## Background
Relief teams, mountain services and fire brigades need to bring supplies to places that vehicles can't reach. A specialist maker wants a battery-powered folding heavy-lift quadcopter for them. Its dealers will sell and repair about 150 a year.

## Goals
- Carry 50 kg of slung cargo at no more than 110 kg take-off mass, on two packs.
- Belong to the 2,400 mm class, measured on the longest diagonal between motors.
- Hover for 25 minutes at 110 kg, and cruise at 20 m/s.
- Fold, without packs and cargo, into 950 x 1,250 x 260 mm, and then weigh no more than 40 kg, so that two people can load it into a van.
- Unfold and lock by hand without tools, with no more than 200 N on any control. A lock that isn't fully shut must be noticeable.
- Leave 350 mm between the load's attachment points and the ground.
- Get home on one pack if the other fails.

## Constraints
- Each pack weighs 15 kg, measures 640 x 100 mm in plan, and gives 66.6 V nominal, 75.6 V full and 3.6 kWh. Its 300 A anti-spark connector has two power and four signal pins; the pack bridges two of the signal pins.
- The structure must stand 2 g in flight. It must also stand a 2 g landing on two feet, with a sideways force of half the upright one.
- It works in rain and dust, from -10 to 40 °C.
- A battery connector without a pack must be dead.
- A dealer must be able to exchange a damaged arm with hand tools.
- Parts and assembly, without packs, should cost no more than €9,000.

# The design

## What 110 kg asks of each corner
In hover each rotor lifts 110 x 9.81 / 4 = 270 N, and at 2 g 540 N. A landing on two feet puts 1,080 N upright and 540 N sideways on each.

The 2,400 mm diagonal leaves room for 1,454 mm rotors, whose discs pass 220 mm apart at the closest pair. Such a disc needs 2.2 kW of ideal power for 270 N. At 63% overall that is 3.5 kW a rotor, 14 kW or 210 A in all.

## Folding arms that are longer than half the deck
The fold pins of one side stand 910 mm apart, and each rotor axis lies 704 mm along the arm from its pin. The two arms of a side must therefore pass each other. I shift each end's yoke 20 mm sideways, in opposite directions, so that one arm folds outside its partner. The outer arms turn 118.9° and the inner ones 127.4°. The outer arms open first.

| Choice | Taken | Rejected, and why |
|---|---|---|
| Fold | Sideways, overlapping | Straight down: 704 mm hangs far below a 260 mm package. End to end: a 156 mm motor leaves only 377 mm from pin to rotor |
| Rotor | 1,454 mm | 1,200 mm: 17 kW, and 25 minutes with no reserve |
| Arm tube | Carbon, 0.36 kg | Aluminium of the same size: 0.62 kg, 1 kg more per craft |
| Chassis | Laser-cut sheet box | Moulded carbon shell: moulds to pay off over 150 craft a year |
| Arm lock | Over-centre lever | Threaded collar: many turns, and no sign that it is tight |

## A chassis cut from sheet
The box is 48 mm deep, with 2.66 mm skins and 1.9 mm walls of 5052. Tabs locate the walls for welding, and rivets hold the ribs and bulkheads. At a horn's inner root screws, 540 N x 783 mm = 423 N m. Over 45.3 mm between the skins' middles that is 9.3 kN, or 46 MPa on the net 202 mm². The worst landing makes 1,080 x 0.214 + 540 x 0.482 = 491 N m there, or 54 MPa. Weld-softened 5052 yields near 90 MPa.

## A hinge that has to stay shut at 2 g
Lift loads the joint with 540 x 0.704 = 380 N m. A pin alone would leave play, so lever and link press the joint's faces together. The link pushes with 5.5 kN, 83 mm from the fold pin. The faces' pressure centres about 28 mm from the pin, which gives 16 kN. Plain round faces of 28 mm radius would have about 24 mm to the tipping edge and stay shut to 385 N m: only 5 more than lift asks, and 20 less than the worst landing's 1,080 x 0.134 + 540 x 0.482 = 405 N m. Ribs on root and socket therefore raise the faces to 33 mm above and below the axis, for 0.13 kg a craft. With about 30 mm to the edge they stay shut to 16 kN x 30 mm = 480 N m. These are estimates, still to be tested.

The ear lies 3° past dead centre when the lever is shut. A leaf spring drops over the ear's pin only then, so a half-shut lever gives no click. The link has threads of 0.75 and 0.5 mm pitch: one turn changes its length by 0.25 mm, fine enough to set the lever to 150 N.

Apart from the socket's clamp holes, root, socket and lever are symmetric top to bottom, so one version of each serves all four corners. That helps both cost and the dealers' stock.

## Direct-drive rotors
At 1,900 rpm and about 90% efficiency, 3.5 kW gives 16 N m. The bought outrunner set is rated at exactly that, with a 32 N m peak. It needs no reducer. At 2,600 rpm lift is (2,600/1,900)² = 1.9 times hover.

Two 6003 bearings stand 25 mm apart between centres. I estimate a 60 N m rocking moment at 20 m/s, or 2.4 kN a bearing. Against about 6 kN of dynamic rating that gives (6/2.4)³ = 15.6 million turns, roughly 140 hours if it never let up. The bearings are service parts.

The blades fold on M8 bolts. At 2,600 rpm a 0.34 kg blade, with its centre of mass about 0.3 m out, pulls 7.5 kN. The hub's recess ends in 9.5 mm coves, because the blades bend it at every turn.

## Legs that fold under the arms
Each leg swings 76° and splays outward, to a track of about 690 mm. The worst landing turns it with 1,080 x 0.105 + 540 x 0.42 = 340 N m. The lock pin, 29 mm from the pivot, takes 11.7 kN of its rated 43 kN. Beyond the bonded insert the 50.8 x 25.4 x 1.6 tube sees 303 N m / 2,045 mm³ = 148 MPa, against 275 MPa yield.

## Two packs on one bus
Each pack has its own fused 300 A switch, and either can carry the 210 A of hover. The packs' bridged signal pins form an interlock, so an empty connector is dead. The switches conduct both ways when on, because the rotors brake electrically. Four controllers return at most 60 A together; at an estimated 25 milliohm this lifts a full pack by 1.5 V, to 77.1 V, below the controllers' 84 V.

The distribution board and the switches hang from the deck. The lowest lugs stay 6 mm above the insulated cover, and the covers have drain holes.

## How the pieces are made

| Pieces | Material | Process |
|---|---|---|
| Skins, walls, channels, covers | 5052-H32 | Laser; channels bent, end walls rolled |
| Hinge roots, levers, hubs, hub caps | 7075-T6 | Milling |
| Tube sockets, pod bases | 6061-T6 | Extruded profile, milled |
| Stator carriers, bells | 6061-T6 | Turning, then milling |
| Collar straps, leg brackets, leg inserts, cross bars | 6061-T6 | Milling |
| Legs | 6061-T6 | Sawn tube, drilled |
| Lock links and their eyes | 42CrMo4 | Hexagon bar with threaded ends; turned eyes |
| Hinge pins, rotor shafts | Stainless 420 | Turning; pins hardened and ground |
| Lever catches | Stainless spring steel 301 | Laser, bending |
| Plug holders, clip posts, clip bands | PA12 | Powder printing, no tools |
| Lamp domes | Polycarbonate | Injection moulding |
| Distribution and lamp boards | FR4 | Circuit-board making |

Motor sets, blades, tubes, controllers, switches, bearings, stowing clips and leg pins are bought.

## Leads across the hinge, and changing an arm
Two 12 mm² power leads and a signal lead run through horn, root, socket and tube in one sleeve. Opening the arm sends 50 mm of it back, into a slack bow in the chassis. A clip keeps that movement off the plug.

The chassis is riveted, welded and coated first. The roots are then bedded in epoxy and screwed in, and the electronics go in from below. Motor, pod and arm are built aside. Each arm is pinned on, its leads threaded in and plugged, and its link set. Covers and propellers come last.

To change an arm, a dealer removes the covers, unplugs and unclips the leads, and draws the fold pin and one link pin. With the new arm in, the link is set again.

## Check against the brief

| Target | Verdict |
|---|---|
| 50 kg within 110 kg, two packs | Missed: 33 + 30 + 50 = 113 kg, so 47 kg. The pieces may add up to 36 kg, which leaves 44. On one pack 50 kg fits, but for only about 18 of the 25 minutes, and with no second pack to get home on. For 50 kg on two, the craft may weigh only 30 kg, 3 to 6 less. Question to the maker, to be settled before release: is that worth dearer parts, or will 44 kg do? |
| 2,400 mm class | Met on the long diagonal; the shifted yokes make the other 2,343 mm |
| Hover 25 min | 7.2 kWh / 14 kW = 31 min; to be tested |
| Cruise 20 m/s | To be tested, with bearing life |
| Folded size | Met: about 850 x 1,100 x 230 mm, levers open, against 950 x 1,250 x 260 |
| 40 kg empty | Met: 33 kg, or 36 at the higher estimate |
| Hand locking, 200 N | Met: set to 150 N, with a catch that clicks. Two people lift the craft to lower its legs |
| 350 mm under the load points | Met: 422 mm |
| Home on one pack | To be tested: one 300 A connector carries hover's 210 A, but peaks could reach 520 A. On one pack the flight controller therefore holds the four rotors to 300 A together, giving up climb before balance. A test stand must prove this before release, with a low pack too. At 300 A the estimated 25 milliohm takes 7.5 V off 66.6 V; the 17.7 kW left give (17.7/14)^(2/3) = 1.17 times hover's lift, and a low pack gives less |
| Pack fit | Met: 656 mm between the stops for 640, and 232 mm of deck for two packs of 100 |
| 2 g | To be tested: by estimate the hinge's 480 N m is 100 more than lift asks, and 75 more than the worst landing's 405 N m. The arm's own weight, not deducted here, relieves both. A sideways force across the arm also twists collar and hinge with 540 x 0.482 = 260 N m. The collar's two screws grip the socket, whose side ribs lie in the collar's split and limit any slip. Whether grip and ribs together hold is still to be worked out; if not, the collar needs a key. Before release root, socket and collar must be load-tested |
| Rain, dust, temperature | To be tested. The distribution board lies open to damp. It needs a protective coating, and its sockets' contacts, which must stay uncoated, need grease; neither is in the model yet |
| Dead connector | Met by interlock and switch |
| Arm exchange | Met with hand tools; the new arm's controller also needs its braking limits set |
| €9,000 | Not costed; served by cut sheet, shared hinge pieces, extruded profiles and bought motor sets. Parts and assembly must be priced before release |

The motor also has no spare continuous torque at 110 kg, so long hovers in heat need a temperature test.

The model does not have the dearer, lighter parts that 50 kg on two packs would take.

design.py (build123d, millimetres) builds the pieces and their assembly, and ends with product, the parts list, where each made piece names the folder of its shop programs. Its other words: bodies: what moves as one, the first standing still; joins: how the copies of a body hold; joints: a tree, each at 0 in the pose drawn; stops: copies that meet at the end of a range; loops: pins that close a linkage; cables: drawn only; order: each copy with the way it comes from, and how far; show: about six seconds of the product at work; bends: pressed aside as the other moves; limbs: a latch, tab or flap that bends as part of its piece; carries: the load of its use; yearly: how many are made in a year; spec: the ratings, loads, sizes and flows of such a product; drives: what moves each axis; tools: tool points with their payload; balances: it walks, flies, swims or balances. Part 1 of 3:

FILE: design.py
"""Folding heavy-lift quadcopter: 2400 mm between motors, 110 kg at take-off, drawn with its arms, legs and blades stowed."""

import functools
import math

from build123d import *


# ---- Chassis. Heights count from the plane of the arm tubes' axes; the pattern repeats on a half turn.
AXIS_HEIGHT = 100
PLATE, WALL, BEND = 2.66, 1.9, 1.9  # skins, thick enough for their welds at 2 g; walls and channels; their inner bend radius
DECK = 24
INSIDE = DECK - PLATE
DECK_HALF, END_Y = 116, 464
YOKE_SHIFT = 20  # each yoke stands to one side, so that one arm folds outside its partner
HORN_X, HORN_Y, HORN_HALF, SWEEP = 197, 466, 43.5, 30
FRONT_RADIUS, REAR_RADIUS = 40, 40
TAB, TAB_PLAY = 14, 0.4
HORN_TABS, END_TABS = (-20, -50), (-86, -30, 30, 86)
OVAL_X, OVAL_Z, OVAL = 75, 5, (37, 21)
NOTCH_FOOT, NOTCH_TOP, NOTCH_Z = 55, 40, -4
LIP_HALF, LIP_OUT = 43, 11
WINDOW_U, WINDOW = -31, 19
SPARE_Z = -15  # a spare fixing on each bend of the end wall
RIVET_HOLE, RIVET_GRIP = 4.2, PLATE + WALL
RAIL_FLANGE, RAIL_RIVET = 18, 10
RAIL_RIVETS = (-369, -352, -335, -253, -220, -92, -55, 55, 92, 220, 253, 335)
RIB_X, RIB_Y, RIB_RIVETS, RIB_LENGTH, RIB_FLANGE, RIB_RIVET = (-111, -78, 78), -411, (-34, 0, 34), 86, 16.5, 10
RIB_WINDOW = (62, 24)
BULKHEAD_Y, BULKHEAD_LENGTH, BULKHEAD_FLANGE, BULKHEAD_RIVET_X = (350, 200), 190, 24, 78
BULKHEAD_WINDOW_X, BULKHEAD_WINDOW, GROMMET, EYE_X = 48, (76, 24), 1.2, 52
STRINGER, STRINGER_WINDOWS, STRINGER_WINDOW = (372, 12), (-120, 0, 120), (100, 24)  # keeps the deck from buckling
ACCESS_Y, ACCESS = 275, (120, 96)  # hand holes to the switches' bays
AERIALS = ((30, 392), (30, 430), (-30, -430))  # the radio's, and two satellite aerials whose base line gives the heading
BUTTON_AT, START_BUTTON = (8, 398), (16, 1, 18)  # in the far yoke: thread, pitch, length
DECK_HOLES = ((*BUTTON_AT, 16.2), (60, 377, 6.5), (0, 377, 6.5), *[(x, y, 6.5) for x, y in AERIALS[:2]])
PAD_X, PAD = 53, (68, 636, 3)
BAR_Y, BAR_LENGTH, BAR_WIDTH, BAR_HEIGHT, BAR_GAP, BAR_SCREW_X, BAR_FOOT = 333, 184, 10, 11, 6, 58, 34
PLUG_X, PLUG_Y, PLUG, PLUG_SEAT, LEAD_X = 37.5, -398, (49, 20, 28), 36, 7
HOLDER_BASE, HOLDER_NECK, HOLDER_TOP, HOLDER_SCREW_X, PLUG_SCREW = (70, 24, 8), (34, 20, 14), (54, 25, 48), 30, (12, 42)
LEAD_SLOT, LEAD_GUARD = (28, 14), 2  # the holder keeps the leads this far off the deck's edge
HOLDER_WINDOW, HOLDER_WINDOW_AT = (11, 7), (-5, 13)
CLINCH = {3: (4.2, 6.3, 1.5), 4: (5.4, 7.9, 2), 6: (8.7, 11, 4)}  # shank, body, height
CLEARANCE = {3: 3.4, 4: 4.5, 5: 5.5, 6: 6.6, 8: 8.4}
PITCH = {3: 0.5, 4: 0.7, 5: 0.8, 6: 1, 8: 1.25}

# ---- Electronics. All hangs from the deck, above the water that the open box lets in, and is wired in place from below
HATCH, COVER, DRAINS, INSULATOR = (148, 330), (184, 366), [(x, y) for x in (-66, 66) for y in (-157, 157)], 0.5
COVER_SCREWS = [(x, y) for x in (-83, 83) for y in (-160, -55, 55, 160)] + [(0, -174), (0, 174)]
BAY_COVER, BAY_SCREWS = (156, 112), [(x, y) for x in (-69, 69) for y in (-38, 38)]
STANDOFF, SHORT_STANDOFF, CLIP_STANDOFF = 18, 6, (7.1, 20)  # clinched flush into the deck, under its pads
BOARD = (140, 100, 2.4)
BOARD_SCREWS = [(-64, 0), (64, 0)] + [(x, y) for x in (-34, 34) for y in (-21, 21)]
VOLTS, HOVER_AMPS = 66.6, 210
POST_X, POST_Y, POST = (9, 31), 38, (16, 16, 10)  # each pack has a plus and a minus terminal of brass
POST_PINS, POST_PITCH, POST_HOLE, POST_TAP = 4, 4, 2, 9
LUG_PALM, LUG_MOUTH, POST_WASHER = 3, (26, 0, 5.6), (14, 6.4, 1.5)
OUTLET_X, OUTLET_Y, OUTLET, OUTLET_PITCH, OUTLET_PIN = 55, 26, (27, 13), 13.5, 6.2  # sockets with 7 mm bullet contacts
LATCH, LATCH_BARB = (8, 8, 1.2), 0.8  # width, reach to the barb, thickness
EAR, EAR_REACH = 2.5, 7  # the units' fixing ears
SWITCH, SWITCH_X, SWITCH_SCREWS, SWITCH_SOCKET = (50, 70, 32), -11, (41, 24), (-20, 14)
SWITCH_POST, TROUGH = (24, 20, 13), (20, 24, 2)  # its two terminals lie in a trough that keeps the lugs from turning
INTERLOCK_X, INTERLOCK_Z = 4, 8  # the switch's socket for the lead from its battery plug's signal pins; that lead's height in the bulkhead
PILOT, PILOT_AT, PILOT_SOCKETS = (36, 56, 14), (-42, -108), (12, 0)
MODULE, MODULE_AT, MODULE_SOCKET, MODULE_AERIAL = (24, 36, 12), ((-36, -118), (-61, -118)), 5, 7.5  # at the far end
SOCKET_Z, SMA, SMA_TAIL = 8, (6.35, 0.706, 10), 8
ARM_SIGNAL, SIGNAL_X, SIGNAL_Y = (66, 13), (-7, -19.5, -32), 46  # JST GH sockets at the board's edges
LEAD_CLIP_AT, P_CLIP, P_CLIP_SCREW = (52, 152), (15, 12, 1.4), (15.5, 5.3)  # bundle, width, band; the screw's offset and hole

# ---- Arm hinge: u runs along the open arm from the horn's end, v across it toward the deck.
OUTER_FOLD, INNER_FOLD = 118.9, 127.4
JOINT_U, PIN_V, FOLD_PIN, KNUCKLE_R = 38, 35, 10, 10
LEVER_AT, EAR_AT, CRANK, LOCK_PIN, LOCK_BUSH_D = (35, -47), (56, -48.1), 108, 8, 10  # the ear lies 3 degrees past dead centre
FACE_LAND_V, FACE_RELIEF = 2, 1  # the socket's face falls away on the lever's side, and bears only from here toward the pin
# Ribs make the round faces taller, so that they stay shut at 2 g. They keep inside the socket's barrel, and so clear the leg's saddle
FACE_RIBS = [(-2, -33.3), (7, -32.6), (15, -29.8), (15, 29.8), (7, 32.6), (-2, 33.3)]
# The link pushes the ear with 5.5 kN, and springs lever and hinge. Its eyes are run out by 1.8 in all before it is pinned, and its rod is
# then set until the lever takes 150 N to shut. It is drawn between the unloaded pins
LINK = math.hypot(LEVER_AT[0] + CRANK - EAR_AT[0], LEVER_AT[1] - EAR_AT[1])
LINK_THICK, LINK_EYE_R, LINK_FLAT, FORK_GAP, FORK_HALF, EAR_R = 6.3, 7.5, 12, 6.6, 7, 8
LINK_D, LINK_HEXAGON, LINK_BARREL, LINK_TAP, LINK_ENGAGED, LINK_NUT = 6, 6.35, (8, 26), 10, 8, (10, 3)
LINK_THREADS = {"lever": (0.75, 13), "ear": (0.5, 10)}  # pitch, length: a turn of the rod changes the link by 0.25
LINK_RUN_OUT = 1.5
LINK_ROD = LINK - 2 * (LINK_BARREL[1] - LINK_ENGAGED)
EYE_BUSH, LEVER_BUSH = 6, 8  # lengths of the PTFE-lined bushes
# The second catch is a leaf under the lever. Its hole drops over the ear's pin only past dead centre; about 10 N on a lip frees it
CATCH, CATCH_HEAD, CATCH_LIP, CATCH_WAY, CATCH_SCREWS = (12, 0.61), (14, 17), (5, 30, 2.5), -18, (33, 43)  # the lip's length, angle, radius
CATCH_SPACER, CATCH_PLAY, CATCH_TIP = (6, 3.2, 3), 1.2, 4
CATCH_ROOT, CATCH_LIFT = CATCH_SCREWS[0] - 3.5, 5  # where the leaf bends; the degrees that clear the pin's tip
LEVER_HALF, LEVER_BOSS_R, LEVER_STEP, LINK_FORK = 9, 9.5, 38, 44
SEAT_SHIFT, CATCH_SHIFT = (-1, -0.4), (-1.1, -0.6)  # the lever's seat and the catch's hole lie where the ear stands in the sprung lock
SEAT_SLIDE, LINK_ROOM = 1.4, 7  # the seat's flat, which suits any setting of the link; from the lever's pins to its inner face
FLANGE_U, FLANGE_HALF, SPIGOT_U, SPIGOT_PLAY = -6, 25, -56, 0.2  # play on each side; the horn's mouth is masked from the powder
SPIGOT_LEAD = 1
ROOT_R, WAY_D, WAY_CHAMFER, ROOT_HOLLOW, THROAT_D = 28, 44, 0.8, (54, 37), 36
KNUCKLE_HALF, BUSH_D, BUSH_FLANGE, PIN_LUG_HALF, LEVER_LUG_HALF, LUG_PLAY = 10.5, 12, 1, 19, 15, 0.1
ROOT_SIDE_SCREWS, ROOT_SIDE_Z, ROOT_SIDE_TAP, ROOT_FOOT_TAP = (-13, -49), 14, 9.5, 12
ROOT_FOOT_SCREWS = [(u, v) for u in (-21, -31, -41) for v in (-34, 34)]
TUBE_D, TUBE_WALL, TUBE_PLAY, TUBE_U, NOSE_U = 60, 2, 0.1, 68, 62
SOCKET_R, SOCKET_END, RIB_V, CLAMP_V, CLAMP_SCREW_V, CLAMP_SCREWS = 34, 134, 34.5, 47, 41, (112, 126)
SLIT, SAW_D, SLIT_U, KEY_U, KEY_SEAT = 3, 63, 90, 106, 33.7
SAW_AXIS = TUBE_D / 2 - 2 + SAW_D / 2  # from a tube's axis to the slitting saw's
PIN_HEAD, PIN_PLAY = (14, 2), 0.03
E_CLIP = {8: (6, 12, 0.7), 10: (8, 16, 1)}  # by pin: groove, outside, thickness

# ---- Collar and folding leg
COLLAR_U, COLLAR_WIDTH, COLLAR_SCREW_V, COLLAR_SPLIT = 86, 20, 38.5, 12
STRAP_EAR, STRAP_R, STRAP_SEAT, SADDLE_FOOT, SADDLE_TOP = 30, 38.5, 24, -30, -28
STRAP_GROOVE, DISC_D = (5, 1.5, 50), 25  # width, depth, degrees; the disc cutter that runs out of it
LEG_AT, LEG, LEG_LENGTH, LEG_HEEL = (68, -62), (50.8, 25.4, 1.6), 420, 13
LEG_SWING = 76  # lowered, the legs splay outward to a track of 690; with its packs the craft leans 31 degrees before it tips
LEG_WASHER, LEG_PLAY, CHEEK, TOE_R, HEEL_ROOF, FOOT = 1.6, 0.25, 7.5, 7, -43, 25
LEG_BOLT_HOLE, LEG_PIN, LEG_PIN_R = 8.1, (10, 70), 29  # a ball lock pin holds the leg up or down; a 2 g landing with drift asks 12 kN of it
INSERT, INSERT_WALL, INSERT_PLAY = 60, 6, 0.1  # bolt and pin bear on a block bonded into the tube
CHEEK_IN = LEG[0] / 2 + LEG_WASHER + LEG_PLAY

# ---- Stowing clips, under the blades: the rail's holds the inner arm, the outer arm's grips the inner tube. Each lets go at about 50 N
STOW_U, STOW_MEET_U = 600, 372  # where an arm is held; where the outer arm's clip meets the inner tube
JAW, JAW_BORE, JAW_WRAP, JAW_LIP = (45, 0.8), 59.5, 130, (18, 135)  # width and strip; free bore; degrees to the tip; the lip's length and way
CLIP_FOOT, CLIP_INSERT = 34.5, (6, 8)  # from the tube's axis to the clip's back; the insert's outside and length
STEM, STEM_FOOT, STEM_SCREW_X = 20, 5, 20
BAND, BAND_LUG, BAND_SLIT, BAND_SCREW_Z = (30, 4), (14.5, 47), 2.5, -41  # width and wall; its lugs' thickness and drop

# ---- Pod: x runs along the arm from the rotor's axis, z up from the tube's axis.
ARM = 742  # horn's end to rotor
POD_BACK, POD_FRONT, POD_SEAT, POD_R, POD_WAY = -105, 56, -25, 35, 56
BOX_HALF, BOX_FOOT, BOX_TOP, STEP_X, STEP_Z = 44, 20, 46, -79, 36
KEEL_HALF, KEEL_Z, KEEL_SCREW_Z, POD_CLAMP_SCREWS, POD_SLIT_X, POD_KEY_X = 9, -47, -41, (-95, -70), -42, -92
POCKET_X, POCKET, POCKET_Z, WELL_X, WELL = -8, (112, 66), 33, 12, (64, 34)  # all under the motor's flange
FIN_X, FIN_GAP, FIN_DEEP = (-68, -57, -27.5, -16.5, -5.5, 5.5, 16.5, 27.5), 7, 7
MOTOR_SCREWS = [(x, y) for x in (-42, 42) for y in (-39.5, 39.5)]
ESC, ESC_Z, ESC_TAP = (107, 62, 1.6), 36, 6.5
ESC_SCREWS = [(POCKET_X + x, y) for x in (-48, 48) for y in (-26, 26)]
PHASE_X, PHASE_SLOT, PHASE_PITCH, PHASE_PIN, PHASE_LEAD = -56, (32.7, 12.7), 10, (5.5, 6), 4.5  # a rigid plug joins motor and controller
DOWEL, DOWELS = (4, 16), [(52, -22), (52, 22)]  # they enter the pod 4.5 before the plug's pins do
BEZEL_SCREWS, BEZEL_TAP = ((-36, 39), (36, 39), (0, KEEL_SCREW_Z)), 7.5
LAMP_D, LAMP_SEAT_D, LAMP_BOARD, DOME_D, DOME_RIM, DOME_HEIGHT, DOME_WALL = 65.6, 66, 1.6, 62, 2, 22, 2
DOME_RIBS, DOME_RIB, DOME_EYE = 16, (1.3, 1), 11  # ribs inside spread the light: number; width, height; radius of their ring
LAMP_LEAD = (1, 20)  # pins of a JST PH socket on the board's back
GASKET, GASKET_SQUEEZED = 3, 2  # closed-cell foam
LAMP_SEAT = LAMP_BOARD + GASKET_SQUEEZED + DOME_RIM

# ---- Motor
BELL_D, BELL_FOOT, BELL_TOP, BELL_CEILING, BELL_SEAM, BOSS_D, BOSS_TOP = 156, 54, 93, 86.5, 83, 52, 98
BELL_BAND = (61, 0.4)
# The bell's ceiling is a fan: it draws air in at the carrier, up between the coils, and throws it out under the lid's rim
FAN_WAYS, FAN_WAY, FAN_R, FAN_ROOF, FAN_OUTLET = 18, 12.7, (48, 66.5), 90, (6, 8)  # number, width, radii; the outlets' height and depth
RING_D, RING_BORE, MAGNET_BORE, POLES = 152, 146, 139.4, 42
STATOR_D, STATOR_BORE, STACK_FOOT, STACK, TEETH, END_TURN = 138, 80, 57, 25, 36, 3
SLOTS, TOOTH = (48, 66.5), 4.6  # radii of the slots' floor and roof
STATOR_KEY, KEY_GROOVE, KEY_ANGLE = 4.6, 4.76, 30  # turns the phase leads to their plug
CARRIER_D, CARRIER_FLANGE, CARRIER_SHOULDER_D, CARRIER_NOSE_D = 146, 52, 88, 44
BEARING, BEARING_Z, BEARING_LAND_D, BEARING_PRESS = (17, 35, 10), (49, 74), 31, 0.02  # 6003, sealed, in an N7 seat
CARRIER_TOP = BEARING_Z[1] + BEARING[2]
LIGHTENING_R, LIGHTENING_D, LIGHTENING_DEEP = 30.5, 15, 28
VENT_R, VENT_D, VENT_ANGLES = 62, 12, (60, 75, 90, 105, 120, 240, 255, 270, 285, 300)
SHAFT_HEAD, SHAFT_PRESS, SHAFT_TAP, SPACER_D, RETAINER = (24, 3), 0.04, 14, 22, 4

# ---- Propeller
HUB_FOOT, HUB_TOP, HUB_R, BOLT_X = 94, 104, 21, 55
HUB_COVE = 9.5  # the recess for the bell's boss runs out in this radius, where the blades bend the hub at each turn
HUB_SCREWS = [(x, y) for x in (-16.5, 16.5) for y in (-10.5, 10.5)]
CAP_THICK, CAP_RIB, WAIST = 6, (84, 12, 3), (32, 22, 10)
BOLT_SEAT, TRIM_X, TRIM_HOLE = (18, 1), 68, (3, 2)  # the small holes take balancing weights
SLEEVE_D, DRAG_WASHER, BLADE_ROOT, BLADE_PLAY, TOE_IN = 16, (36, 1), 14, 0.45, 2.8
DRAG_RING, DRAG_GROOVE = (28, 2.5), (3.4, 1.55)  # an O-ring in the cap, squeezed by a fifth, sets the blade's drag
BLADE_Z = HUB_TOP + DRAG_WASHER[1] + BLADE_ROOT / 2
CAP_Z = HUB_TOP + 2 * DRAG_WASHER[1] + BLADE_ROOT + BLADE_PLAY
CAMBER = 0.16  # of the thickness
BLADE_ROWS = [  # from the bolt; leading edge; trailing edge; thickness; pitch; droop; 0 oval to 1 aerofoil
    (6, 18, -18, 11, 0, 0, 0), (27, 20, -20, 12, 0, 0, 0.1), (50, 27, -29, 11.5, 7, 0, 0.5), (75, 33, -42, 10.5, 14, 0, 0.9),
    (100, 37, -53, 9.5, 17, 0, 1), (130, 40, -60, 9, 18, 0, 1), (170, 41, -62, 8.2, 17.5, 0, 1), (220, 40, -57, 7.5, 16.5, 0, 1),
    (300, 37, -48, 6.5, 14, 0, 1), (390, 35, -39, 5.5, 12, 0.5, 1), (480, 32, -31, 4.7, 10, 2.5, 1), (550, 30, -25, 4.2, 9, 5, 1),
    (600, 27, -21, 3.7, 8, 7, 1), (640, 21, -17, 3.2, 7.5, 9, 1), (672, 14, -14, 2.8, 7, 11, 1)]
CUFF, DIMPLE = (78, 32, 0.8), (112, 26, 4)  # length, width, height; place and diameter

UP = (Align.CENTER, Align.CENTER, Align.MIN)
DOWN = (Align.CENTER, Align.CENTER, Align.MAX)


# ================================================================ Sketches and features
def polar(r, degrees):
    return r * math.cos(math.radians(degrees)), r * math.sin(math.radians(degrees))


def wrap(circles):
    """The anticlockwise outline that runs tangent round circles (x, y, r): r > 0 bulges, r < 0 is hollow, 0 is a corner."""
    runs, edges = [], []
    for (x0, y0, r0), (x1, y1, r1) in zip(circles, circles[1:] + circles[:1]):
        way = math.atan2(y1 - y0, x1 - x0) - math.asin(max(-1, min(1, (r1 - r0) / math.hypot(x1 - x0, y1 - y0))))
        side = Vector(math.sin(way), -math.cos(way))
        runs.append((Vector(x0, y0) + side * r0, Vector(x1, y1) + side * r1, Vector(math.cos(way), math.sin(way))))
    for (a, b, heading), (c, *_) in zip(runs, runs[1:] + runs[:1]):
        if (b - a).length > 1e-6:
            edges.append(Edge.make_line(a, b))
        if (c - b).length > 1e-6:
            edges.append(Edge.make_tangent_arc(b, heading, c))
    return Face(Wire(edges))


def cornered(points):
    """An anticlockwise polygon whose corners (x, y) or (x, y, radius) are rounded."""
    circles = []
    for a, b, c in zip(points[-1:] + points[:-1], points, points[1:] + points[:1]):
        corner, r = Vector(*b[:2]), b[2] if len(b) > 2 else 0
        into, out = (corner - Vector(*a[:2])).normalized(), (Vector(*c[:2]) - corner).normalized()
        centre = corner + (out - into).normalized() * r / math.cos(math.radians(into.get_angle(out)) / 2)
        circles.append((centre.X, centre.Y, math.copysign(r, into.cross(out).Z)))
    return wrap(circles)


def blend(sketch, r, radius):
    """Rounds the hollow corners where ribs leave a barrel of radius r."""
    fillet([v for v in sketch.vertices() if abs(math.hypot(v.X, v.Y) - r) < 1e-4 and min(abs(v.X), abs(v.Y)) > 1e-3], radius)


def spun(profile):
    """A turned piece from its half section (radius, z)."""
    with BuildPart() as piece:
        with BuildSketch(Plane.XZ):
            Polygon(*profile, align=None)
        revolve(axis=Axis.Z)
    return piece.part


def mouth(at, out):
    """The place of a hole's mouth; z points out of the metal."""
    return Plane(origin=at, z_dir=out).location


@functools.cache
def bore(d, depth, lead=0.0):
    """The room of a hole under z = 0, with a lead-in chamfer."""
    r = d / 2
    return spun([(0, 0), (0, -depth), (r, -depth), *([(r, -lead), (r + lead, 0)] if lead else [(r, 0)])])


def drill_depth(d, depth, pitch=None):
    return depth + 2 * (pitch or PITCH[d])


@functools.cache
def tapped(d, depth, pitch=None):
    """The room of a blind tapped hole under z = 0, with the tap drill's run-on."""
    core, end = (d - (pitch or PITCH[d])) / 2, drill_depth(d, depth, pitch)
    return spun([(0, 0), (0, -end - 0.6 * core), (core, -end), (core, -depth), (d / 2, -depth), (d / 2, 0)])


def sink(room, *places):
    """Takes a hole's room out of the piece that is being built."""
    add([place * room for place in places], mode=Mode.SUBTRACT)


def ring(outer, inner, height):
    with BuildPart() as piece:
        with BuildSketch():
            Circle(outer / 2)
            Circle(inner / 2, mode=Mode.SUBTRACT)
        extrude(amount=height)
    return piece.part


# ================================================================ Chassis
SHORT_HORN = Pos(HORN_X - YOKE_SHIFT, -HORN_Y) * Rot(0, 0, -SWEEP)
LONG_HORN = Pos(-HORN_X - YOKE_SHIFT, -HORN_Y) * Rot(0, 0, 180 + SWEEP) * Rot(180, 0, 0)  # the same hinge, turned over
HALF_TURNS = (Rot(0, 0, 0), Rot(0, 0, 180))
COS, SIN = polar(1, SWEEP)
FRONT_U = (END_Y - HORN_Y - HORN_HALF * COS) / SIN  # where a horn's front face meets the end wall's
FRONT_X = HORN_X + FRONT_U * COS - HORN_HALF * SIN
SHORT_U, LONG_U = ((DECK_HALF - HORN_X + shift - HORN_HALF * SIN) / COS for shift in (YOKE_SHIFT, -YOKE_SHIFT))  # where its rear face meets the rail


def point(place, *local):
    return (place * Pos(*local)).position


def plan(place, u, v):
    return tuple(point(place, u, v, 0))[:2]


def both_ends(points):
    return [(s * p[0], s * p[1], *p[2:]) for s in (1, -1) for p in points]


RAIL_FROM, RAIL_TO = plan(SHORT_HORN, SHORT_U, HORN_HALF)[1], -plan(LONG_HORN, LONG_U, HORN_HALF)[1]
RIVETS = both_ends([(DECK_HALF - RAIL_RIVET, y) for y in RAIL_RIVETS] + [(x, RIB_Y + y) for x in RIB_X for y in RIB_RIVETS]
                   + [(s * BULKHEAD_RIVET_X, -BULKHEAD_Y[0]) for s in (-1, 1)])
FLOOR_RIVETS = RIVETS + both_ends([(s * BULKHEAD_RIVET_X, -BULKHEAD_Y[1]) for s in (-1, 1)])
EYES = both_ends([(s * EYE_X, -BULKHEAD_Y[0]) for s in (-1, 1)])
BAR_SCREWS = both_ends([(s * BAR_SCREW_X, -BAR_Y) for s in (-1, 1)])
HOLDER_SCREWS = both_ends([(PLUG_X + s * HOLDER_SCREW_X, PLUG_Y) for s in (-1, 1)])
FOOT_SCREWS = both_ends([plan(horn, u, v) for horn in (LONG_HORN, SHORT_HORN) for u, v in ROOT_FOOT_SCREWS])
FLOOR_SCREWS = COVER_SCREWS + both_ends([(x, y - ACCESS_Y) for x, y in BAY_SCREWS])
FLOOR_TABS = [x for x in END_TABS if abs(x - YOKE_SHIFT) > NOTCH_FOOT + TAB]


def skin_outline(end_tabs, lip=()):
    """The plan of the box, with notches for the walls' tabs."""
    with BuildSketch() as skin:
        add(cornered(both_ends([
            (*plan(LONG_HORN, LONG_U, HORN_HALF), REAR_RADIUS), plan(LONG_HORN, FLANGE_U, HORN_HALF), plan(LONG_HORN, FLANGE_U, -HORN_HALF),
            (-YOKE_SHIFT - FRONT_X, -END_Y, FRONT_RADIUS), *lip, (-YOKE_SHIFT + FRONT_X, -END_Y, FRONT_RADIUS),
            plan(SHORT_HORN, FLANGE_U, -HORN_HALF), plan(SHORT_HORN, FLANGE_U, HORN_HALF), (*plan(SHORT_HORN, SHORT_U, HORN_HALF), REAR_RADIUS)])))
        notches = [Pos(x - YOKE_SHIFT, -END_Y) for x in end_tabs]
        notches += [Pos(*plan(horn, u, s * HORN_HALF)) * Rot(0, 0, way) for horn, way in ((LONG_HORN, SWEEP), (SHORT_HORN, -SWEEP)) for u in HORN_TABS for s in (-1, 1)]
        with Locations(*[turn * notch for turn in HALF_TURNS for notch in notches]):
            Rectangle(TAB + TAB_PLAY, 2 * WALL + TAB_PLAY, mode=Mode.SUBTRACT)
    return skin.sketch


def round_holes(points, d):
    with Locations(*points):
        Circle(d / 2, mode=Mode.SUBTRACT)


def make_top_plate():
    with BuildPart() as plate:
        with BuildSketch():
            add(skin_outline(END_TABS))
            round_holes(RIVETS, RIVET_HOLE)
            round_holes(BAR_SCREWS, CLINCH[4][0])
            round_holes(HOLDER_SCREWS + BOARD_SCREWS + UNIT_SCREWS, CLINCH[3][0])
            round_holes(LEAD_CLIP_SCREWS, CLIP_STANDOFF[0])
            for x, y, d in both_ends(DECK_HOLES):
                round_holes([(x, y)], d)
            with Locations(*both_ends([(PLUG_X, PLUG_Y)])):
                RectangleRounded(*[size + 2 * LEAD_GUARD for size in LEAD_SLOT], 7, mode=Mode.SUBTRACT)
        extrude(amount=PLATE)
    return plate.part


def make_bottom_plate():
    lip = [(-NOTCH_FOOT, -END_Y), (-LIP_HALF, -END_Y - LIP_OUT, 4), (LIP_HALF, -END_Y - LIP_OUT, 4), (NOTCH_FOOT, -END_Y)]
    with BuildPart() as plate:
        with BuildSketch():
            add(skin_outline(FLOOR_TABS, lip))
            round_holes(FLOOR_RIVETS, RIVET_HOLE)
            round_holes(FOOT_SCREWS, CLEARANCE[5])
            round_holes(EYES, CLEARANCE[6])
            round_holes(FLOOR_SCREWS, CLINCH[4][0])
            RectangleRounded(*HATCH, 6, mode=Mode.SUBTRACT)  # service hatch
            with Locations((0, -ACCESS_Y), (0, ACCESS_Y)):
                RectangleRounded(*ACCESS, 20, mode=Mode.SUBTRACT)
            with Locations(*both_ends([(s * LIP_HALF / 2, -END_Y - 3) for s in (-1, 1)])):
                SlotOverall(28, 6, mode=Mode.SUBTRACT)  # for a camera's bracket
        extrude(amount=PLATE)
    return plate.part


def channel(length, flange):
    """A bent channel along x that fits between the skins: its web lies on z = 0, its flanges stand up."""
    inner, outer = INSIDE - WALL, BEND + WALL
    with BuildPart() as piece:
        with BuildSketch(Plane.YZ):
            add(cornered([(-INSIDE, flange), (-INSIDE, 0, outer), (INSIDE, 0, outer), (INSIDE, flange),
                          (inner, flange), (inner, WALL, BEND), (-inner, WALL, BEND), (-inner, flange)]))
        extrude(amount=length / 2, both=True)
    return piece.part


def flange_holes(along, height, d, sides=(-1, 1)):
    sink(bore(d, WALL), *[mouth((x, s * INSIDE, height), (0, s, 0)) for x in along for s in sides])


RAIL_MIDDLE = (RAIL_FROM + RAIL_TO) / 2
RAIL_HOLES = [y - RAIL_MIDDLE for y in RAIL_RIVETS]


def make_side_rail():
    with BuildPart() as rail:
        add(channel(RAIL_TO - RAIL_FROM, RAIL_FLANGE))
        flange_holes(RAIL_HOLES, RAIL_RIVET, RIVET_HOLE)
        sink(bore(CLINCH[4][0], WALL), *[Pos(x, y, WALL) for x, y in RAIL_NUTS])
    return rail.part


def make_yoke_rib():
    with BuildPart() as rib:
        add(channel(RIB_LENGTH, RIB_FLANGE))
        flange_holes(RIB_RIVETS, RIB_RIVET, RIVET_HOLE)
        with BuildSketch():
            RectangleRounded(*RIB_WINDOW, 8)
        extrude(amount=WALL, mode=Mode.SUBTRACT)
    return rib.part


def make_bulkhead():
    with BuildPart() as bulkhead:
        add(channel(BULKHEAD_LENGTH, BULKHEAD_FLANGE))
        flange_holes((-BULKHEAD_RIVET_X, BULKHEAD_RIVET_X), BULKHEAD_FLANGE / 2, RIVET_HOLE)
        flange_holes((-EYE_X, EYE_X), BULKHEAD_FLANGE / 2, CLINCH[6][0], sides=(-1,))
        with BuildSketch():
            with Locations((-BULKHEAD_WINDOW_X, 0), (BULKHEAD_WINDOW_X, 0)):
                RectangleRounded(*BULKHEAD_WINDOW, 8)
        extrude(amount=WALL, mode=Mode.SUBTRACT)
    return bulkhead.part


def make_stringer():
    with BuildPart() as stringer:
        add(channel(*STRINGER))
        with BuildSketch():
            with Locations(*[(x, 0) for x in STRINGER_WINDOWS]):
                RectangleRounded(*STRINGER_WINDOW, 8)
        extrude(amount=WALL, mode=Mode.SUBTRACT)
    return stringer.part


def make_grommet(window):
    with BuildPart() as grommet:
        for z, thick, lip in ((-GROMMET, GROMMET, 2 * GROMMET), (0, WALL, 0), (WALL, GROMMET, 2 * GROMMET)):
            with BuildSketch(Plane.XY.offset(z)):
                RectangleRounded(*[size + 2 * lip for size in window], 8 + lip)
                RectangleRounded(*[size - 2 * GROMMET for size in window], 8 - GROMMET, mode=Mode.SUBTRACT)
            extrude(amount=thick)
    return grommet.part


def horn_face(start, window):
    """The wall of a horn from u = start to its flange, laid flat; x is u."""
    with BuildSketch() as face:
        with Locations(((start + FLANGE_U) / 2, 0)):
            Rectangle(FLANGE_U - start, 2 * INSIDE)
        with Locations(*[(u, 0) for u in HORN_TABS]):
            Rectangle(TAB, 2 * DECK)
        round_holes([(u, -ROOT_SIDE_Z) for u in ROOT_SIDE_SCREWS], CLEARANCE[4])
        if window:
            with Locations((WINDOW_U, 1)):
                RectangleRounded(WINDOW, WINDOW, 4, mode=Mode.SUBTRACT)
    return face.sketch


def horn_wall(start):
    with BuildPart() as wall:
        extrude(horn_face(start, False), amount=WALL)
    return wall.part


def make_short_horn_wall():
    return horn_wall(SHORT_U)


def make_long_horn_wall():
    return horn_wall(LONG_U)


BEND_SETBACK = FRONT_RADIUS * math.tan(math.radians(SWEEP / 2))
END_FLAT = FRONT_X - BEND_SETBACK
SPARES = [Pos(s * END_FLAT, SPARE_Z, WALL + FRONT_RADIUS) * Rot(0, -s * SWEEP / 2, 0) * Pos(0, 0, -FRONT_RADIUS) for s in (-1, 1)]


def end_face():
    """The straight middle of the end wall."""
    with BuildSketch() as face:
        Rectangle(2 * END_FLAT, 2 * INSIDE)
        with Locations(*[(x, s * INSIDE) for s, tabs in ((1, END_TABS), (-1, FLOOR_TABS)) for x in tabs]):
            Rectangle(TAB, 2 * PLATE)
        with Locations((-OVAL_X, OVAL_Z), (OVAL_X, OVAL_Z)):
            Ellipse(OVAL[0] / 2, OVAL[1] / 2, mode=Mode.SUBTRACT)
        with Locations((YOKE_SHIFT, 0)):
            add(cornered([(-NOTCH_FOOT, -INSIDE), (NOTCH_FOOT, -INSIDE), (NOTCH_TOP, NOTCH_Z, 5), (-NOTCH_TOP, NOTCH_Z, 5)]), mode=Mode.SUBTRACT)
    return face.sketch


def make_end_wall():
    hinge = Axis((END_FLAT, 0, WALL + FRONT_RADIUS), (0, -1, 0))
    with BuildPart() as wing:
        with BuildSketch(Plane.YZ.offset(END_FLAT)):
            with Locations((0, WALL / 2)):
                Rectangle(2 * INSIDE, WALL)
        revolve(axis=hinge, revolution_arc=SWEEP)
        start = FRONT_U + BEND_SETBACK
        extrude((Pos(END_FLAT - start, 0) * horn_face(start, True)).rotate(hinge, SWEEP), amount=WALL)
    with BuildPart() as wall:
        extrude(end_face(), amount=WALL)
        add(wing.part)
        mirror(wing.part, about=Plane.YZ)
        sink(bore(CLEARANCE[4], WALL + 2), *[place * Pos(0, 0, 1) for place in SPARES])
    return wall.part


def make_deck_pad():
    with BuildPart() as pad:
        with BuildSketch():
            RectangleRounded(PAD[0], PAD[1], 2)
        extrude(amount=PAD[2])
    return pad.part


def make_cross_bar():
    """Stops the batteries; their straps pass under it."""
    with BuildPart() as bar:
        with BuildSketch(Plane.XY.offset(BAR_GAP)):
            RectangleRounded(BAR_LENGTH, BAR_WIDTH, 3)
        extrude(amount=BAR_HEIGHT - BAR_GAP)
        with Locations((-BAR_SCREW_X, 0), (BAR_SCREW_X, 0)):
            Box(BAR_FOOT, BAR_WIDTH, BAR_GAP, align=UP)
        sink(bore(CLEARANCE[4], BAR_HEIGHT), *[Pos(s * BAR_SCREW_X, 0, BAR_HEIGHT) for s in (-1, 1)])
    return bar.part


def make_plug_holder():
    with BuildPart() as holder:
        with BuildSketch():
            RectangleRounded(*HOLDER_BASE[:2], 5)
            round_holes([(-HOLDER_SCREW_X, 0), (HOLDER_SCREW_X, 0)], CLEARANCE[3])
        extrude(amount=HOLDER_BASE[2])
        for size, z in ((HOLDER_NECK, HOLDER_BASE[2]), (HOLDER_NECK, HOLDER_NECK[2]), (HOLDER_TOP, PLUG_SEAT - 2), (HOLDER_TOP, HOLDER_TOP[2])):
            with BuildSketch(Plane.XY.offset(z)):
                RectangleRounded(*size[:2], 7.5)
        loft(ruled=True)
        for size, z in ((LEAD_SLOT, 0), (LEAD_SLOT, HOLDER_NECK[2]), ((PLUG[0] - 4, PLUG[1] - 4), PLUG_SEAT)):
            with BuildSketch(Plane.XY.offset(z)):
                RectangleRounded(*size, 5)
        loft(ruled=True, mode=Mode.SUBTRACT)
        with BuildSketch(Plane.XY.offset(PLUG_SEAT)):
            RectangleRounded(PLUG[0] + 0.5, PLUG[1] + 0.5, 5.2)
        extrude(amount=PLUG[2], mode=Mode.SUBTRACT)
        with BuildSketch(Plane.XZ):
            with Locations(HOLDER_WINDOW_AT):
                RectangleRounded(*HOLDER_WINDOW, 3)
        extrude(amount=HOLDER_TOP[1], mode=Mode.SUBTRACT)
        sink(bore(CLEARANCE[3], 4), *[mouth((s * PLUG_SCREW[0], HOLDER_TOP[1] / 2, PLUG_SCREW[1]), (0, 1, 0)) for s in (-1, 1)])
    return holder.part


def make_battery_plug():
    with BuildPart() as plug:
        with BuildSketch():
            RectangleRounded(*PLUG[:2], 5)
        extrude(amount=PLUG[2])
        fillet(plug.edges().group_by(Axis.Z)[-1], 1)
        with BuildSketch(Plane.XY.offset(PLUG[2])):
            SlotOverall(PLUG[0] - 6, PLUG[1] - 6)
        extrude(amount=-16, mode=Mode.SUBTRACT)
        with Locations((-14, 0, PLUG[2] - 16), (14, 0, PLUG[2] - 16)):
            Cylinder(4, 13, align=UP)  # power pins
        with Locations((0, 0, PLUG[2] - 16)), GridLocations(5, 5, 2, 2):
            Cylinder(0.8, 9, align=UP)  # signal pins
        with Locations((-LEAD_X, 0), (LEAD_X, 0)):
            Cylinder(4.5, 6, align=DOWN)  # solder cups
        sink(bore(3, 6), *[mouth((s * PLUG_SCREW[0], PLUG[1] / 2, PLUG_SCREW[1] - PLUG_SEAT), (0, 1, 0)) for s in (-1, 1)])
    return plug.part


# ================================================================ Electronics
# A unit's z points down from its standoffs, and its y toward the nearer end of the craft.
OVER = Rot(180, 0, 0)
UNDER_DECK = Pos(0, 0, DECK - SHORT_STANDOFF) * OVER
SWITCHES = [turn * Pos(0, -ACCESS_Y) * UNDER_DECK for turn in HALF_TURNS]
PILOT_PLACE = Pos(*PILOT_AT) * UNDER_DECK
MODULES = [HALF_TURNS[1] * Pos(x, y) * UNDER_DECK for x, y in MODULE_AT]
SWITCH_HOLES = [(x * SWITCH_SCREWS[0], y * SWITCH_SCREWS[1]) for x in (-1, 1) for y in (-1, 1)]
SWITCH_POSTS = [(SWITCH_POST[0], s * SWITCH_POST[1], SWITCH_POST[2]) for s in (1, -1)]  # from the pack, to the board


def ear_holes(size):
    return [(0, s * (size[1] + EAR_REACH) / 2) for s in (-1, 1)]


UNITS = [*[(place, SWITCH_HOLES) for place in SWITCHES], (PILOT_PLACE, ear_holes(PILOT)), *[(place, ear_holes(MODULE)) for place in MODULES]]
UNIT_SCREWS = [plan(place, x, y) for place, holes in UNITS for x, y in holes]
CORNERS = ((-1, -1), (1, -1), (1, 1), (-1, 1))  # of the craft, in the order of its arms
LEAD_CLIPS = [Pos(x * LEAD_CLIP_AT[0], y * LEAD_CLIP_AT[1], DECK - CLIP_STANDOFF[1]) * Rot(0, 0, 90 - 90 * x) * OVER for x, y in CORNERS]
LEAD_CLIP_SCREWS = [plan(place, P_CLIP_SCREW[0], 0) for place in LEAD_CLIPS]
POSTS = both_ends([(x, POST_Y) for x in POST_X])
POST_GRID = [tuple(pin.position)[:2] for pin in GridLocations(POST_PITCH, POST_PITCH, POST_PINS, POST_PINS)]
OUTLETS = [Pos(x * OUTLET_X, -y * OUTLET_Y) * Rot(0, 0, 90 + 90 * y) for x, y in CORNERS]  # each mouth faces its own +y
OUTLET_PINS = [(s * OUTLET_PITCH / 2, 0, OUTLET_PIN) for s in (-1, 1)]
OUTLET_MOUTH, OUTLET_AXIS = BOARD[1] / 2 - OUTLET_Y, OUTLET[1] / 2


def lid(size, screws, drains):
    with BuildPart() as cover:
        with BuildSketch():
            RectangleRounded(*size, 14)
            round_holes(screws, CLEARANCE[4])
            round_holes(drains, 5)
        extrude(amount=WALL)
    return cover.part


def make_service_cover():
    return lid(COVER, COVER_SCREWS, DRAINS)


def make_bay_cover():
    return lid(BAY_COVER, BAY_SCREWS, [(0, 0)])


def make_insulator():
    """Lies on the cover, under the board's terminals."""
    with BuildPart() as insulator:
        with BuildSketch():
            RectangleRounded(2 * (POST_X[1] + POST[0]), 2 * (POST_Y + LUG_MOUTH[0] + 10), 4)
        extrude(amount=INSULATOR)
    return insulator.part


def make_start_button():
    """A piezo button has no moving part. Its thread stands on z = 0."""
    d, _, length = START_BUTTON
    return spun([(0, -1.5), (d / 2, -1.5), (d / 2 + 1, -0.5), (d / 2 + 1, 0), (d / 2, 0), (d / 2, length), (0, length)])


def make_aerial_socket():
    """An SMA bulkhead jack, 1/4-36; its flange bears on z = 0."""
    with BuildPart() as socket:
        with BuildSketch():
            RegularPolygon(4, 6, major_radius=False)
        extrude(amount=-2)
        Cylinder(SMA[0] / 2, SMA[2], align=UP)
        Cylinder(2, SMA_TAIL, align=DOWN)
        sink(bore(4.6, 2), Pos(0, 0, SMA[2]))
    return socket.part


def panel_nut(d, flats, height):
    with BuildPart() as nut:
        with BuildSketch():
            RegularPolygon(flats / 2, 6, major_radius=False)
            Circle(d / 2, mode=Mode.SUBTRACT)
        extrude(amount=height)
    return nut.part


def make_distribution_board():
    with BuildPart() as board:
        with BuildSketch():
            RectangleRounded(*BOARD[:2], 2)
            round_holes(BOARD_SCREWS, 3.2)
            round_holes([(x + dx, y + dy) for x, y in POSTS for dx, dy in POST_GRID], POST_HOLE)
            for x, y, d in OUTLET_PINS:
                round_holes([plan(outlet, x, y) for outlet in OUTLETS], d)
        extrude(amount=BOARD[2])
    return board.part


def make_power_terminal():
    """A brass block on soldered pins: its screw clamps metal only, and the lug stands 10 clear of the board."""
    with BuildPart() as terminal:
        Box(*POST, align=UP)
        chamfer(terminal.edges().filter_by(Axis.Z), 1)
        with Locations(*POST_GRID):
            Cylinder(POST_HOLE / 2 - 0.1, BOARD[2] + 1, align=DOWN)
        sink(bore(6, POST_TAP), Pos(0, 0, POST[2]))
    return terminal.part


def shroud():
    """The keyed outline by which an arm's plug enters its outlet."""
    w, h = (size / 2 - 1.3 for size in OUTLET)
    return Plane.XZ * Pos(0, OUTLET_AXIS) * cornered([(-w, -h), (w - 2.5, -h), (w, 2.5 - h), (w, h - 2.5), (w - 2.5, h), (-w, h)])


def make_arm_outlet():
    barb = OUTLET_MOUTH - LATCH[1]
    with BuildPart() as outlet:
        with Locations((0, (OUTLET_MOUTH - 5) / 2)):
            Box(OUTLET[0], OUTLET_MOUTH + 5, OUTLET[1], align=UP)
        extrude(Pos(0, OUTLET_MOUTH) * shroud(), amount=12, dir=(0, -1, 0), mode=Mode.SUBTRACT)
        with BuildSketch(Plane.YZ):
            Polygon((barb, OUTLET[1]), (barb + 3, OUTLET[1]), (barb, OUTLET[1] + LATCH_BARB), align=None)
        extrude(amount=LATCH[0] / 2, both=True)
        for x, y, d in OUTLET_PINS:
            with Locations((x, y)):
                Cylinder(d / 2 - 0.1, BOARD[2] + 1.5, align=DOWN)
    return outlet.part


def make_arm_plug():
    top, hook = OUTLET[1], -LATCH[1] - 0.1
    under = top + LATCH_BARB + 0.2
    with BuildPart() as plug:
        with Locations((0, 8)):
            Box(OUTLET[0] - 1, 16, top, align=UP)
        fillet(plug.edges().filter_by(Axis.Y), 2)
        extrude(shroud(), amount=11.5, dir=(0, -1, 0))
        with BuildSketch(Plane.YZ):  # the latch
            Polygon((14, top), (14, under + LATCH[2]), (hook - 4, under + LATCH[2]), (hook - 4, under), (hook - 1.5, top + 0.2), (hook, top + 0.2), (hook, under),
                    (10, under), (10, top), align=None)
        extrude(amount=LATCH[0] / 2, both=True)
    return plug.part


def make_main_switch():
    width, height, wall = TROUGH
    with BuildPart() as switch:
        with BuildSketch():
            RectangleRounded(*[2 * place + 10 for place in SWITCH_SCREWS], 4)
            round_holes(SWITCH_HOLES, CLEARANCE[3])
        extrude(amount=EAR)
        with Locations((SWITCH_X, 0)):
            Box(*SWITCH, align=UP)
        with Locations((SWITCH_X, 0, SWITCH[2])), GridLocations(0, 4.5, 1, 13):
            Box(SWITCH[0], 2.5, 4, align=DOWN, mode=Mode.SUBTRACT)  # fins
        with Locations((SWITCH_POST[0], 0)):
            Box(width, SWITCH[1], height, align=UP)
        with Locations((SWITCH_POST[0], 0, SWITCH_POST[2])), GridLocations(0, SWITCH[1], 1, 2):
            Box(width - 2 * wall, SWITCH[1] - 2 * wall, height, align=UP, mode=Mode.SUBTRACT)
        with Locations((SWITCH_SOCKET[0], 0, SWITCH_SOCKET[1])), GridLocations(0, SWITCH[1], 1, 2):
            Box(10, 6, 5, mode=Mode.SUBTRACT)  # JST GH sockets for the board and the button
        with Locations((INTERLOCK_X, SWITCH[1] / 2, SWITCH_SOCKET[1])):
            Box(10, 6, 5, mode=Mode.SUBTRACT)  # JST GH socket for the interlock; its number of poles differs from the button's
        sink(bore(6, POST_TAP), *[Pos(*post) for post in SWITCH_POSTS])
    return switch.part


def make_lug():
    with BuildPart() as lug:
        with BuildSketch():
            Circle(7)
            with Locations((6, 0)):
                Rectangle(12, 14)
            Circle(3.2, mode=Mode.SUBTRACT)
        extrude(amount=LUG_PALM)
        with BuildSketch(Plane.YZ.offset(10)):
            with Locations(LUG_MOUTH[1:]):
                Circle(5.5)
        extrude(amount=LUG_MOUTH[0] - 10)
        sink(bore(9, 12), mouth(LUG_MOUTH, (1, 0, 0)))
    return lug.part


def make_unit(size, sockets, aerials=()):
    """A case with two ears, JST GH sockets toward the board, and SMA sockets at the ends that are named."""
    with BuildPart() as unit:
        Box(*size, align=UP)
        fillet(unit.edges().filter_by(Axis.Z), 2)
        with BuildSketch():
            RectangleRounded(8, size[1] + 2 * EAR_REACH, 3)
            round_holes(ear_holes(size), CLEARANCE[3])
        extrude(amount=EAR)
        with Locations(*[(x, -size[1] / 2, SOCKET_Z) for x in sockets]):
            Box(10, 6, 5, mode=Mode.SUBTRACT)
        for s in aerials:
            with Locations(mouth((s * MODULE_AERIAL, s * size[1] / 2, SOCKET_Z), (0, s, 0))):
                Cylinder(SMA[0] / 2, SMA_TAIL, align=UP)
    return unit.part


def make_lead_clip():
    """A P-clip, drawn closed; its bundle runs along y."""
    (d, width, band), (screw_x, hole) = P_CLIP, P_CLIP_SCREW
    end, axis = screw_x + width / 2, d / 2 + band
    with BuildPart() as clip:
        with BuildSketch(Plane.XZ):
            Rectangle(end, 2 * band, align=Align.MIN)
            with Locations((0, axis)):
                Circle(axis)
                Circle(d / 2, mode=Mode.SUBTRACT)
        extrude(amount=width / 2, both=True)
        fillet(clip.edges().filter_by(Axis.Z).group_by(Axis.X)[-1], 0.4 * width)
        sink(bore(hole, 2 * band), Pos(screw_x, 0, 2 * band))
    return clip.part

# ================================================================ Arm hinge. Root, socket and lever are symmetric in z, and serve both hands.
def make_hinge_root():
    lever_u, lever_v = LEVER_AT
    slot, spigot = LEVER_HALF + 2 * LUG_PLAY, (2 * (HORN_HALF - WALL - SPIGOT_PLAY), 2 * (INSIDE - SPIGOT_PLAY))
    with BuildPart() as root:
        with BuildSketch(Plane.YZ) as section:
            Circle(ROOT_R)
            Rectangle(PIN_V + KNUCKLE_R, 2 * PIN_LUG_HALF, align=(Align.MIN, Align.CENTER))
            Rectangle(LEVER_BOSS_R - lever_v, 2 * LEVER_LUG_HALF, align=(Align.MAX, Align.CENTER))
            Polygon(*FACE_RIBS, align=None)
            blend(section, ROOT_R, 5)
            with Locations((-ROOT_R - 20, 0)):
                RectangleRounded(39, 2 * slot, 5, mode=Mode.SUBTRACT)  # the lever's fork
        extrude(amount=JOINT_U + KNUCKLE_R)
        with BuildSketch():
            add(wrap([(0, -ROOT_R - 8, 0), (5, -ROOT_R - 8, -5), (lever_u, lever_v, LEVER_BOSS_R), (JOINT_U + 5, lever_v + 12.2, -5), (JOINT_U, PIN_V + KNUCKLE_R, 0),
                      (14, PIN_V + KNUCKLE_R, 0), (0, HORN_HALF, 0)]))
            with Locations((JOINT_U, PIN_V)):
                Circle(KNUCKLE_R)
        extrude(amount=SOCKET_R + 1, both=True, mode=Mode.INTERSECT)
        with BuildSketch(Plane.YZ):
            RectangleRounded(2 * HORN_HALF, 2 * FLANGE_HALF, 4)
        extrude(amount=FLANGE_U)
        with BuildSketch(Plane.YZ.offset(FLANGE_U)):  # spigot in the horn
            RectangleRounded(*spigot, 2)
            RectangleRounded(*ROOT_HOLLOW, 7, mode=Mode.SUBTRACT)
        extrude(amount=SPIGOT_U - FLANGE_U)
        chamfer(root.faces().sort_by(Axis.X)[0].outer_wire().edges(), SPIGOT_LEAD)
        sink(bore(WAY_D, JOINT_U - 2, WAY_CHAMFER), mouth((JOINT_U, 0, 0), (1, 0, 0)))
        sink(bore(THROAT_D, 2 - FLANGE_U), mouth((2, 0, 0), (1, 0, 0)))
        with BuildSketch(Plane.XZ.offset(KNUCKLE_R + 1 - PIN_V)):  # the knuckle's fork
            with Locations((JOINT_U + 3, 0)):
                RectangleRounded(40, 2 * (KNUCKLE_HALF + BUSH_FLANGE + LUG_PLAY), 5)
        extrude(amount=-2 * KNUCKLE_R - 2, mode=Mode.SUBTRACT)
        for s in (-1, 1):
            sink(bore(FOLD_PIN, PIN_LUG_HALF, 0.3), mouth((JOINT_U, PIN_V, s * PIN_LUG_HALF), (0, 0, s)))
            sink(bore(LOCK_PIN, LEVER_LUG_HALF, 0.3), mouth((lever_u, lever_v, s * LEVER_LUG_HALF), (0, 0, s)))
            sink(tapped(5, ROOT_FOOT_TAP), *[mouth((u, v, s * spigot[1] / 2), (0, 0, s)) for u, v in ROOT_FOOT_SCREWS])
            sink(tapped(4, ROOT_SIDE_TAP), *[mouth((u, s * spigot[0] / 2, z * ROOT_SIDE_Z), (0, s, 0)) for u in ROOT_SIDE_SCREWS for z in (-1, 1)])
    return root.part


SOCKET_START = JOINT_U - KNUCKLE_R


def socket_section(barrel=SOCKET_R, radius=2):
    """The extruded profile that the socket is cut from, or its slimmer nose."""
    with BuildSketch() as section:
        Circle(barrel)
        Rectangle(CLAMP_V, 2 * KNUCKLE_HALF, align=(Align.MIN, Align.CENTER))
        Rectangle(EAR_R - EAR_AT[1] + 0.5, 2 * FORK_HALF, align=(Align.MAX, Align.CENTER))
        Polygon(*FACE_RIBS, align=None)  # stands out of the nose only
        blend(section, barrel, radius)
        Circle(WAY_D / 2, mode=Mode.SUBTRACT)
    return section.sketch


def make_tube_socket():
    ear_u, ear_v = EAR_AT
    relief = KNUCKLE_R + 0.5
    with BuildPart() as socket:
        extrude(Plane.YZ.offset(NOSE_U) * socket_section(), amount=SOCKET_END - NOSE_U)
        extrude(Plane.YZ.offset(NOSE_U) * socket_section(ROOT_R, 5), amount=SOCKET_START - NOSE_U)
        with BuildSketch():
            add(wrap([(JOINT_U + FACE_RELIEF, -RIB_V, 0), (ear_u - EAR_R - 5, -RIB_V - 5, -5), (ear_u, ear_v, EAR_R), (ear_u + 22, -RIB_V - 8, -8), (SOCKET_END, -RIB_V, 0),
                      (SOCKET_END - 3, CLAMP_V - 3, 3), (CLAMP_SCREWS[0] - 3, CLAMP_V - 3, 3), (CLAMP_SCREWS[0] - 11, RIB_V + 5, -5),
                      (JOINT_U + KNUCKLE_R + 4.5, RIB_V + 5, -5), (JOINT_U, PIN_V, KNUCKLE_R), (JOINT_U - 2.5, PIN_V - KNUCKLE_R + 3, 3),
                      (JOINT_U, PIN_V - KNUCKLE_R, 0), (JOINT_U, FACE_LAND_V, 0)]))
        extrude(amount=SOCKET_R + 1, both=True, mode=Mode.INTERSECT)
        far = Vector(JOINT_U, PIN_V) + Vector(*polar(20, 180 - INNER_FOLD))
        for s in (-1, 1):  # room for the root's lugs, all the way to the folded place
            with BuildSketch(Plane.XY.offset(s * KNUCKLE_HALF)):
                add(wrap([(JOINT_U, PIN_V, relief), (far.X, far.Y, relief), (JOINT_U - 12, PIN_V + 1, relief + 1)]))
            extrude(amount=s * SOCKET_R, mode=Mode.SUBTRACT)
        sink(bore(TUBE_D, SOCKET_END - TUBE_U, 0.5), mouth((SOCKET_END, 0, 0), (1, 0, 0)))
        sink(spun([(0, 0), (0, -1), (WAY_D / 2 + WAY_CHAMFER - 1, -1), (WAY_D / 2 + WAY_CHAMFER, 0)]), mouth((JOINT_U, 0, 0), (-1, 0, 0)))  # the leads slide over this edge
        with BuildSketch():
            with Locations((SOCKET_END, SAW_AXIS)):
                SlotCenterToCenter(2 * (SOCKET_END - SLIT_U), SAW_D)
        extrude(amount=SLIT / 2, both=True, mode=Mode.SUBTRACT)
        with Locations((ear_u, -RIB_V - 1 - 15, 0)):
            Box(60, 30, FORK_GAP, mode=Mode.SUBTRACT)  # the link's fork
        sink(bore(CLEARANCE[5], KNUCKLE_HALF), *[Pos(u, CLAMP_SCREW_V, KNUCKLE_HALF) for u in CLAMP_SCREWS])
        sink(bore(5, KNUCKLE_HALF), *[Pos(u, CLAMP_SCREW_V, 0) for u in CLAMP_SCREWS])
        for s in (-1, 1):
            sink(bore(BUSH_D, KNUCKLE_HALF, 0.3), mouth((JOINT_U, PIN_V, s * KNUCKLE_HALF), (0, 0, s)))
            sink(bore(LOCK_PIN, FORK_HALF, 0.3), mouth((ear_u, ear_v, s * FORK_HALF), (0, 0, s)))
            sink(bore(8, 1), mouth((KEY_U, 0, s * (KEY_SEAT + 1)), (0, 0, s)))
            sink(bore(4, 6), mouth((KEY_U, 0, s * KEY_SEAT), (0, 0, s)))
    return socket.part


LEVER_STOP = (EAR_AT[0] - LEVER_AT[0], EAR_AT[1] - LEVER_AT[1])
CATCH_PLACE = Pos(*LEVER_STOP) * Pos(*CATCH_SHIFT) * Rot(0, 0, CATCH_WAY)
CATCH_HOLES = [plan(CATCH_PLACE, x, 0) for x in CATCH_SCREWS]


def make_lock_lever():
    """Its pivot is the origin; shut, it lies along x with its back toward -y."""
    with BuildPart() as lever:
        with BuildSketch():
            add(wrap([(-17.5, -20.5, 3.5), (LEVER_STEP - 5, -18, 6), (LEVER_STEP + 5, -26, -6), (126, -12, 8), (145, -4, 2.2), (125, -7, -8),
                      (CRANK, 0, 8.5), (CRANK - 15, 6 - LINK_ROOM, -6), (16, 5 - LINK_ROOM, -5), (0, 0, LEVER_BOSS_R), (-16.5, -11, -5)]))
            with Locations(Pos(*LEVER_STOP) * Pos(*SEAT_SHIFT)):
                SlotCenterToCenter(SEAT_SLIDE, 2 * EAR_R, mode=Mode.SUBTRACT)  # comes to lie on the socket's ear, past dead centre
        extrude(amount=LEVER_HALF, both=True)
        with Locations(*[(LEVER_STEP + 60, 0, s * (FORK_HALF + 2)) for s in (-1, 1)]):
            Box(120, 60, 4, mode=Mode.SUBTRACT)
        with BuildSketch(Plane.XZ.offset(LINK_EYE_R + 1)):  # the link's fork
            with Locations((CRANK, 0)):
                SlotOverall(LINK_FORK, FORK_GAP)
        extrude(amount=-20, mode=Mode.SUBTRACT)
        for s in (-1, 1):
            sink(bore(LOCK_BUSH_D, LEVER_HALF, 0.3), mouth((0, 0, s * LEVER_HALF), (0, 0, s)))
            sink(bore(LOCK_PIN, FORK_HALF, 0.3), mouth((CRANK, 0, s * FORK_HALF), (0, 0, s)))
        sink(bore(3, 2 * FORK_HALF), *[Pos(x, y, FORK_HALF) for x, y in CATCH_HOLES])
    return lever.part


def catch_face():
    """The flat of the leaf between its lips; the origin is the hole for the pin."""
    with BuildSketch() as face:
        Rectangle(*CATCH_HEAD)
        with Locations((CATCH_SCREWS[1] / 2, 0)):
            SlotCenterToCenter(CATCH_SCREWS[1], CATCH[0])
        round_holes([(0, 0)], LOCK_PIN + CATCH_PLAY)
        round_holes([(x, 0) for x in CATCH_SCREWS], CATCH_SPACER[1])
    return face.sketch


def make_lever_catch():
    (length, angle, radius), thick, edge = CATCH_LIP, CATCH[1], CATCH_HEAD[1] / 2
    with BuildPart() as lip:
        with BuildSketch(Plane.XZ.offset(-edge)):
            Rectangle(CATCH_HEAD[0], thick, align=(Align.CENTER, Align.MIN))
        revolve(axis=Axis((0, edge, thick + radius), (1, 0, 0)), revolution_arc=angle)
        extrude(lip.faces().sort_by(Axis.Y)[-1], amount=length)
    with BuildPart() as catch:
        extrude(catch_face(), amount=thick)
        add(lip.part)
        mirror(lip.part, about=Plane.XZ)
    return catch.part


def rod_end(pitch):
    """A flattened ball with a bush's seat along y, on a tapped barrel that points up."""
    with BuildPart() as eye:
        Sphere(LINK_EYE_R)
        Cylinder(LINK_BARREL[0] / 2, LINK_BARREL[1], align=UP)
        with Locations(*[(0, s * (LINK_THICK / 2 + LINK_EYE_R), 0) for s in (-1, 1)]):
            Box(2 * LINK_FLAT, 2 * LINK_EYE_R, 2 * LINK_FLAT, mode=Mode.SUBTRACT)
        sink(bore(LOCK_BUSH_D, LINK_THICK), mouth((0, LINK_THICK / 2, 0), (0, 1, 0)))
        sink(tapped(LINK_D, LINK_TAP, pitch), Pos(0, 0, LINK_BARREL[1]))
    return eye.part


def make_link_eye():
    return rod_end(LINK_THREADS["ear"][0])


def make_lever_eye():
    return rod_end(LINK_THREADS["lever"][0])


LINK_GRIP = (LINK_THREADS["lever"][1] + LINK_RUN_OUT, LINK_ROD - LINK_THREADS["ear"][1] - LINK_RUN_OUT)  # where the hexagon stays for a spanner


def make_lock_link():
    """Along z from the lever's end."""
    with BuildPart() as rod:
        Cylinder(LINK_D / 2, LINK_ROD, align=UP)
        with BuildSketch(Plane.XY.offset(LINK_GRIP[0])):
            RegularPolygon(LINK_HEXAGON / 2, 6, major_radius=False)
        extrude(amount=LINK_GRIP[1] - LINK_GRIP[0])
    return rod.part


def pin_profile(d, grip, tip=2):
    """A headed pin under z = 0, grooved for a DIN 6799 clip just past the grip."""
    r, head, (groove, _, clip) = (d - PIN_PLAY) / 2, PIN_HEAD[0] / 2, E_CLIP[d]
    a, b = -grip - 0.1, -grip - 0.15 - clip
    return [(0, b - tip), (r - 0.5, b - tip), (r, b - tip + 0.5), (r, b), (groove / 2, b), (groove / 2, a), (r, a), (r, 0), (head, 0),
            (head, PIN_HEAD[1] - 0.8), (head - 0.8, PIN_HEAD[1]), (2, PIN_HEAD[1]), (0, PIN_HEAD[1] - 2)]


def make_fold_pin():
    return spun(pin_profile(FOLD_PIN, 2 * PIN_LUG_HALF))


def make_lever_pin():
    return spun(pin_profile(LOCK_PIN, 2 * LEVER_LUG_HALF))
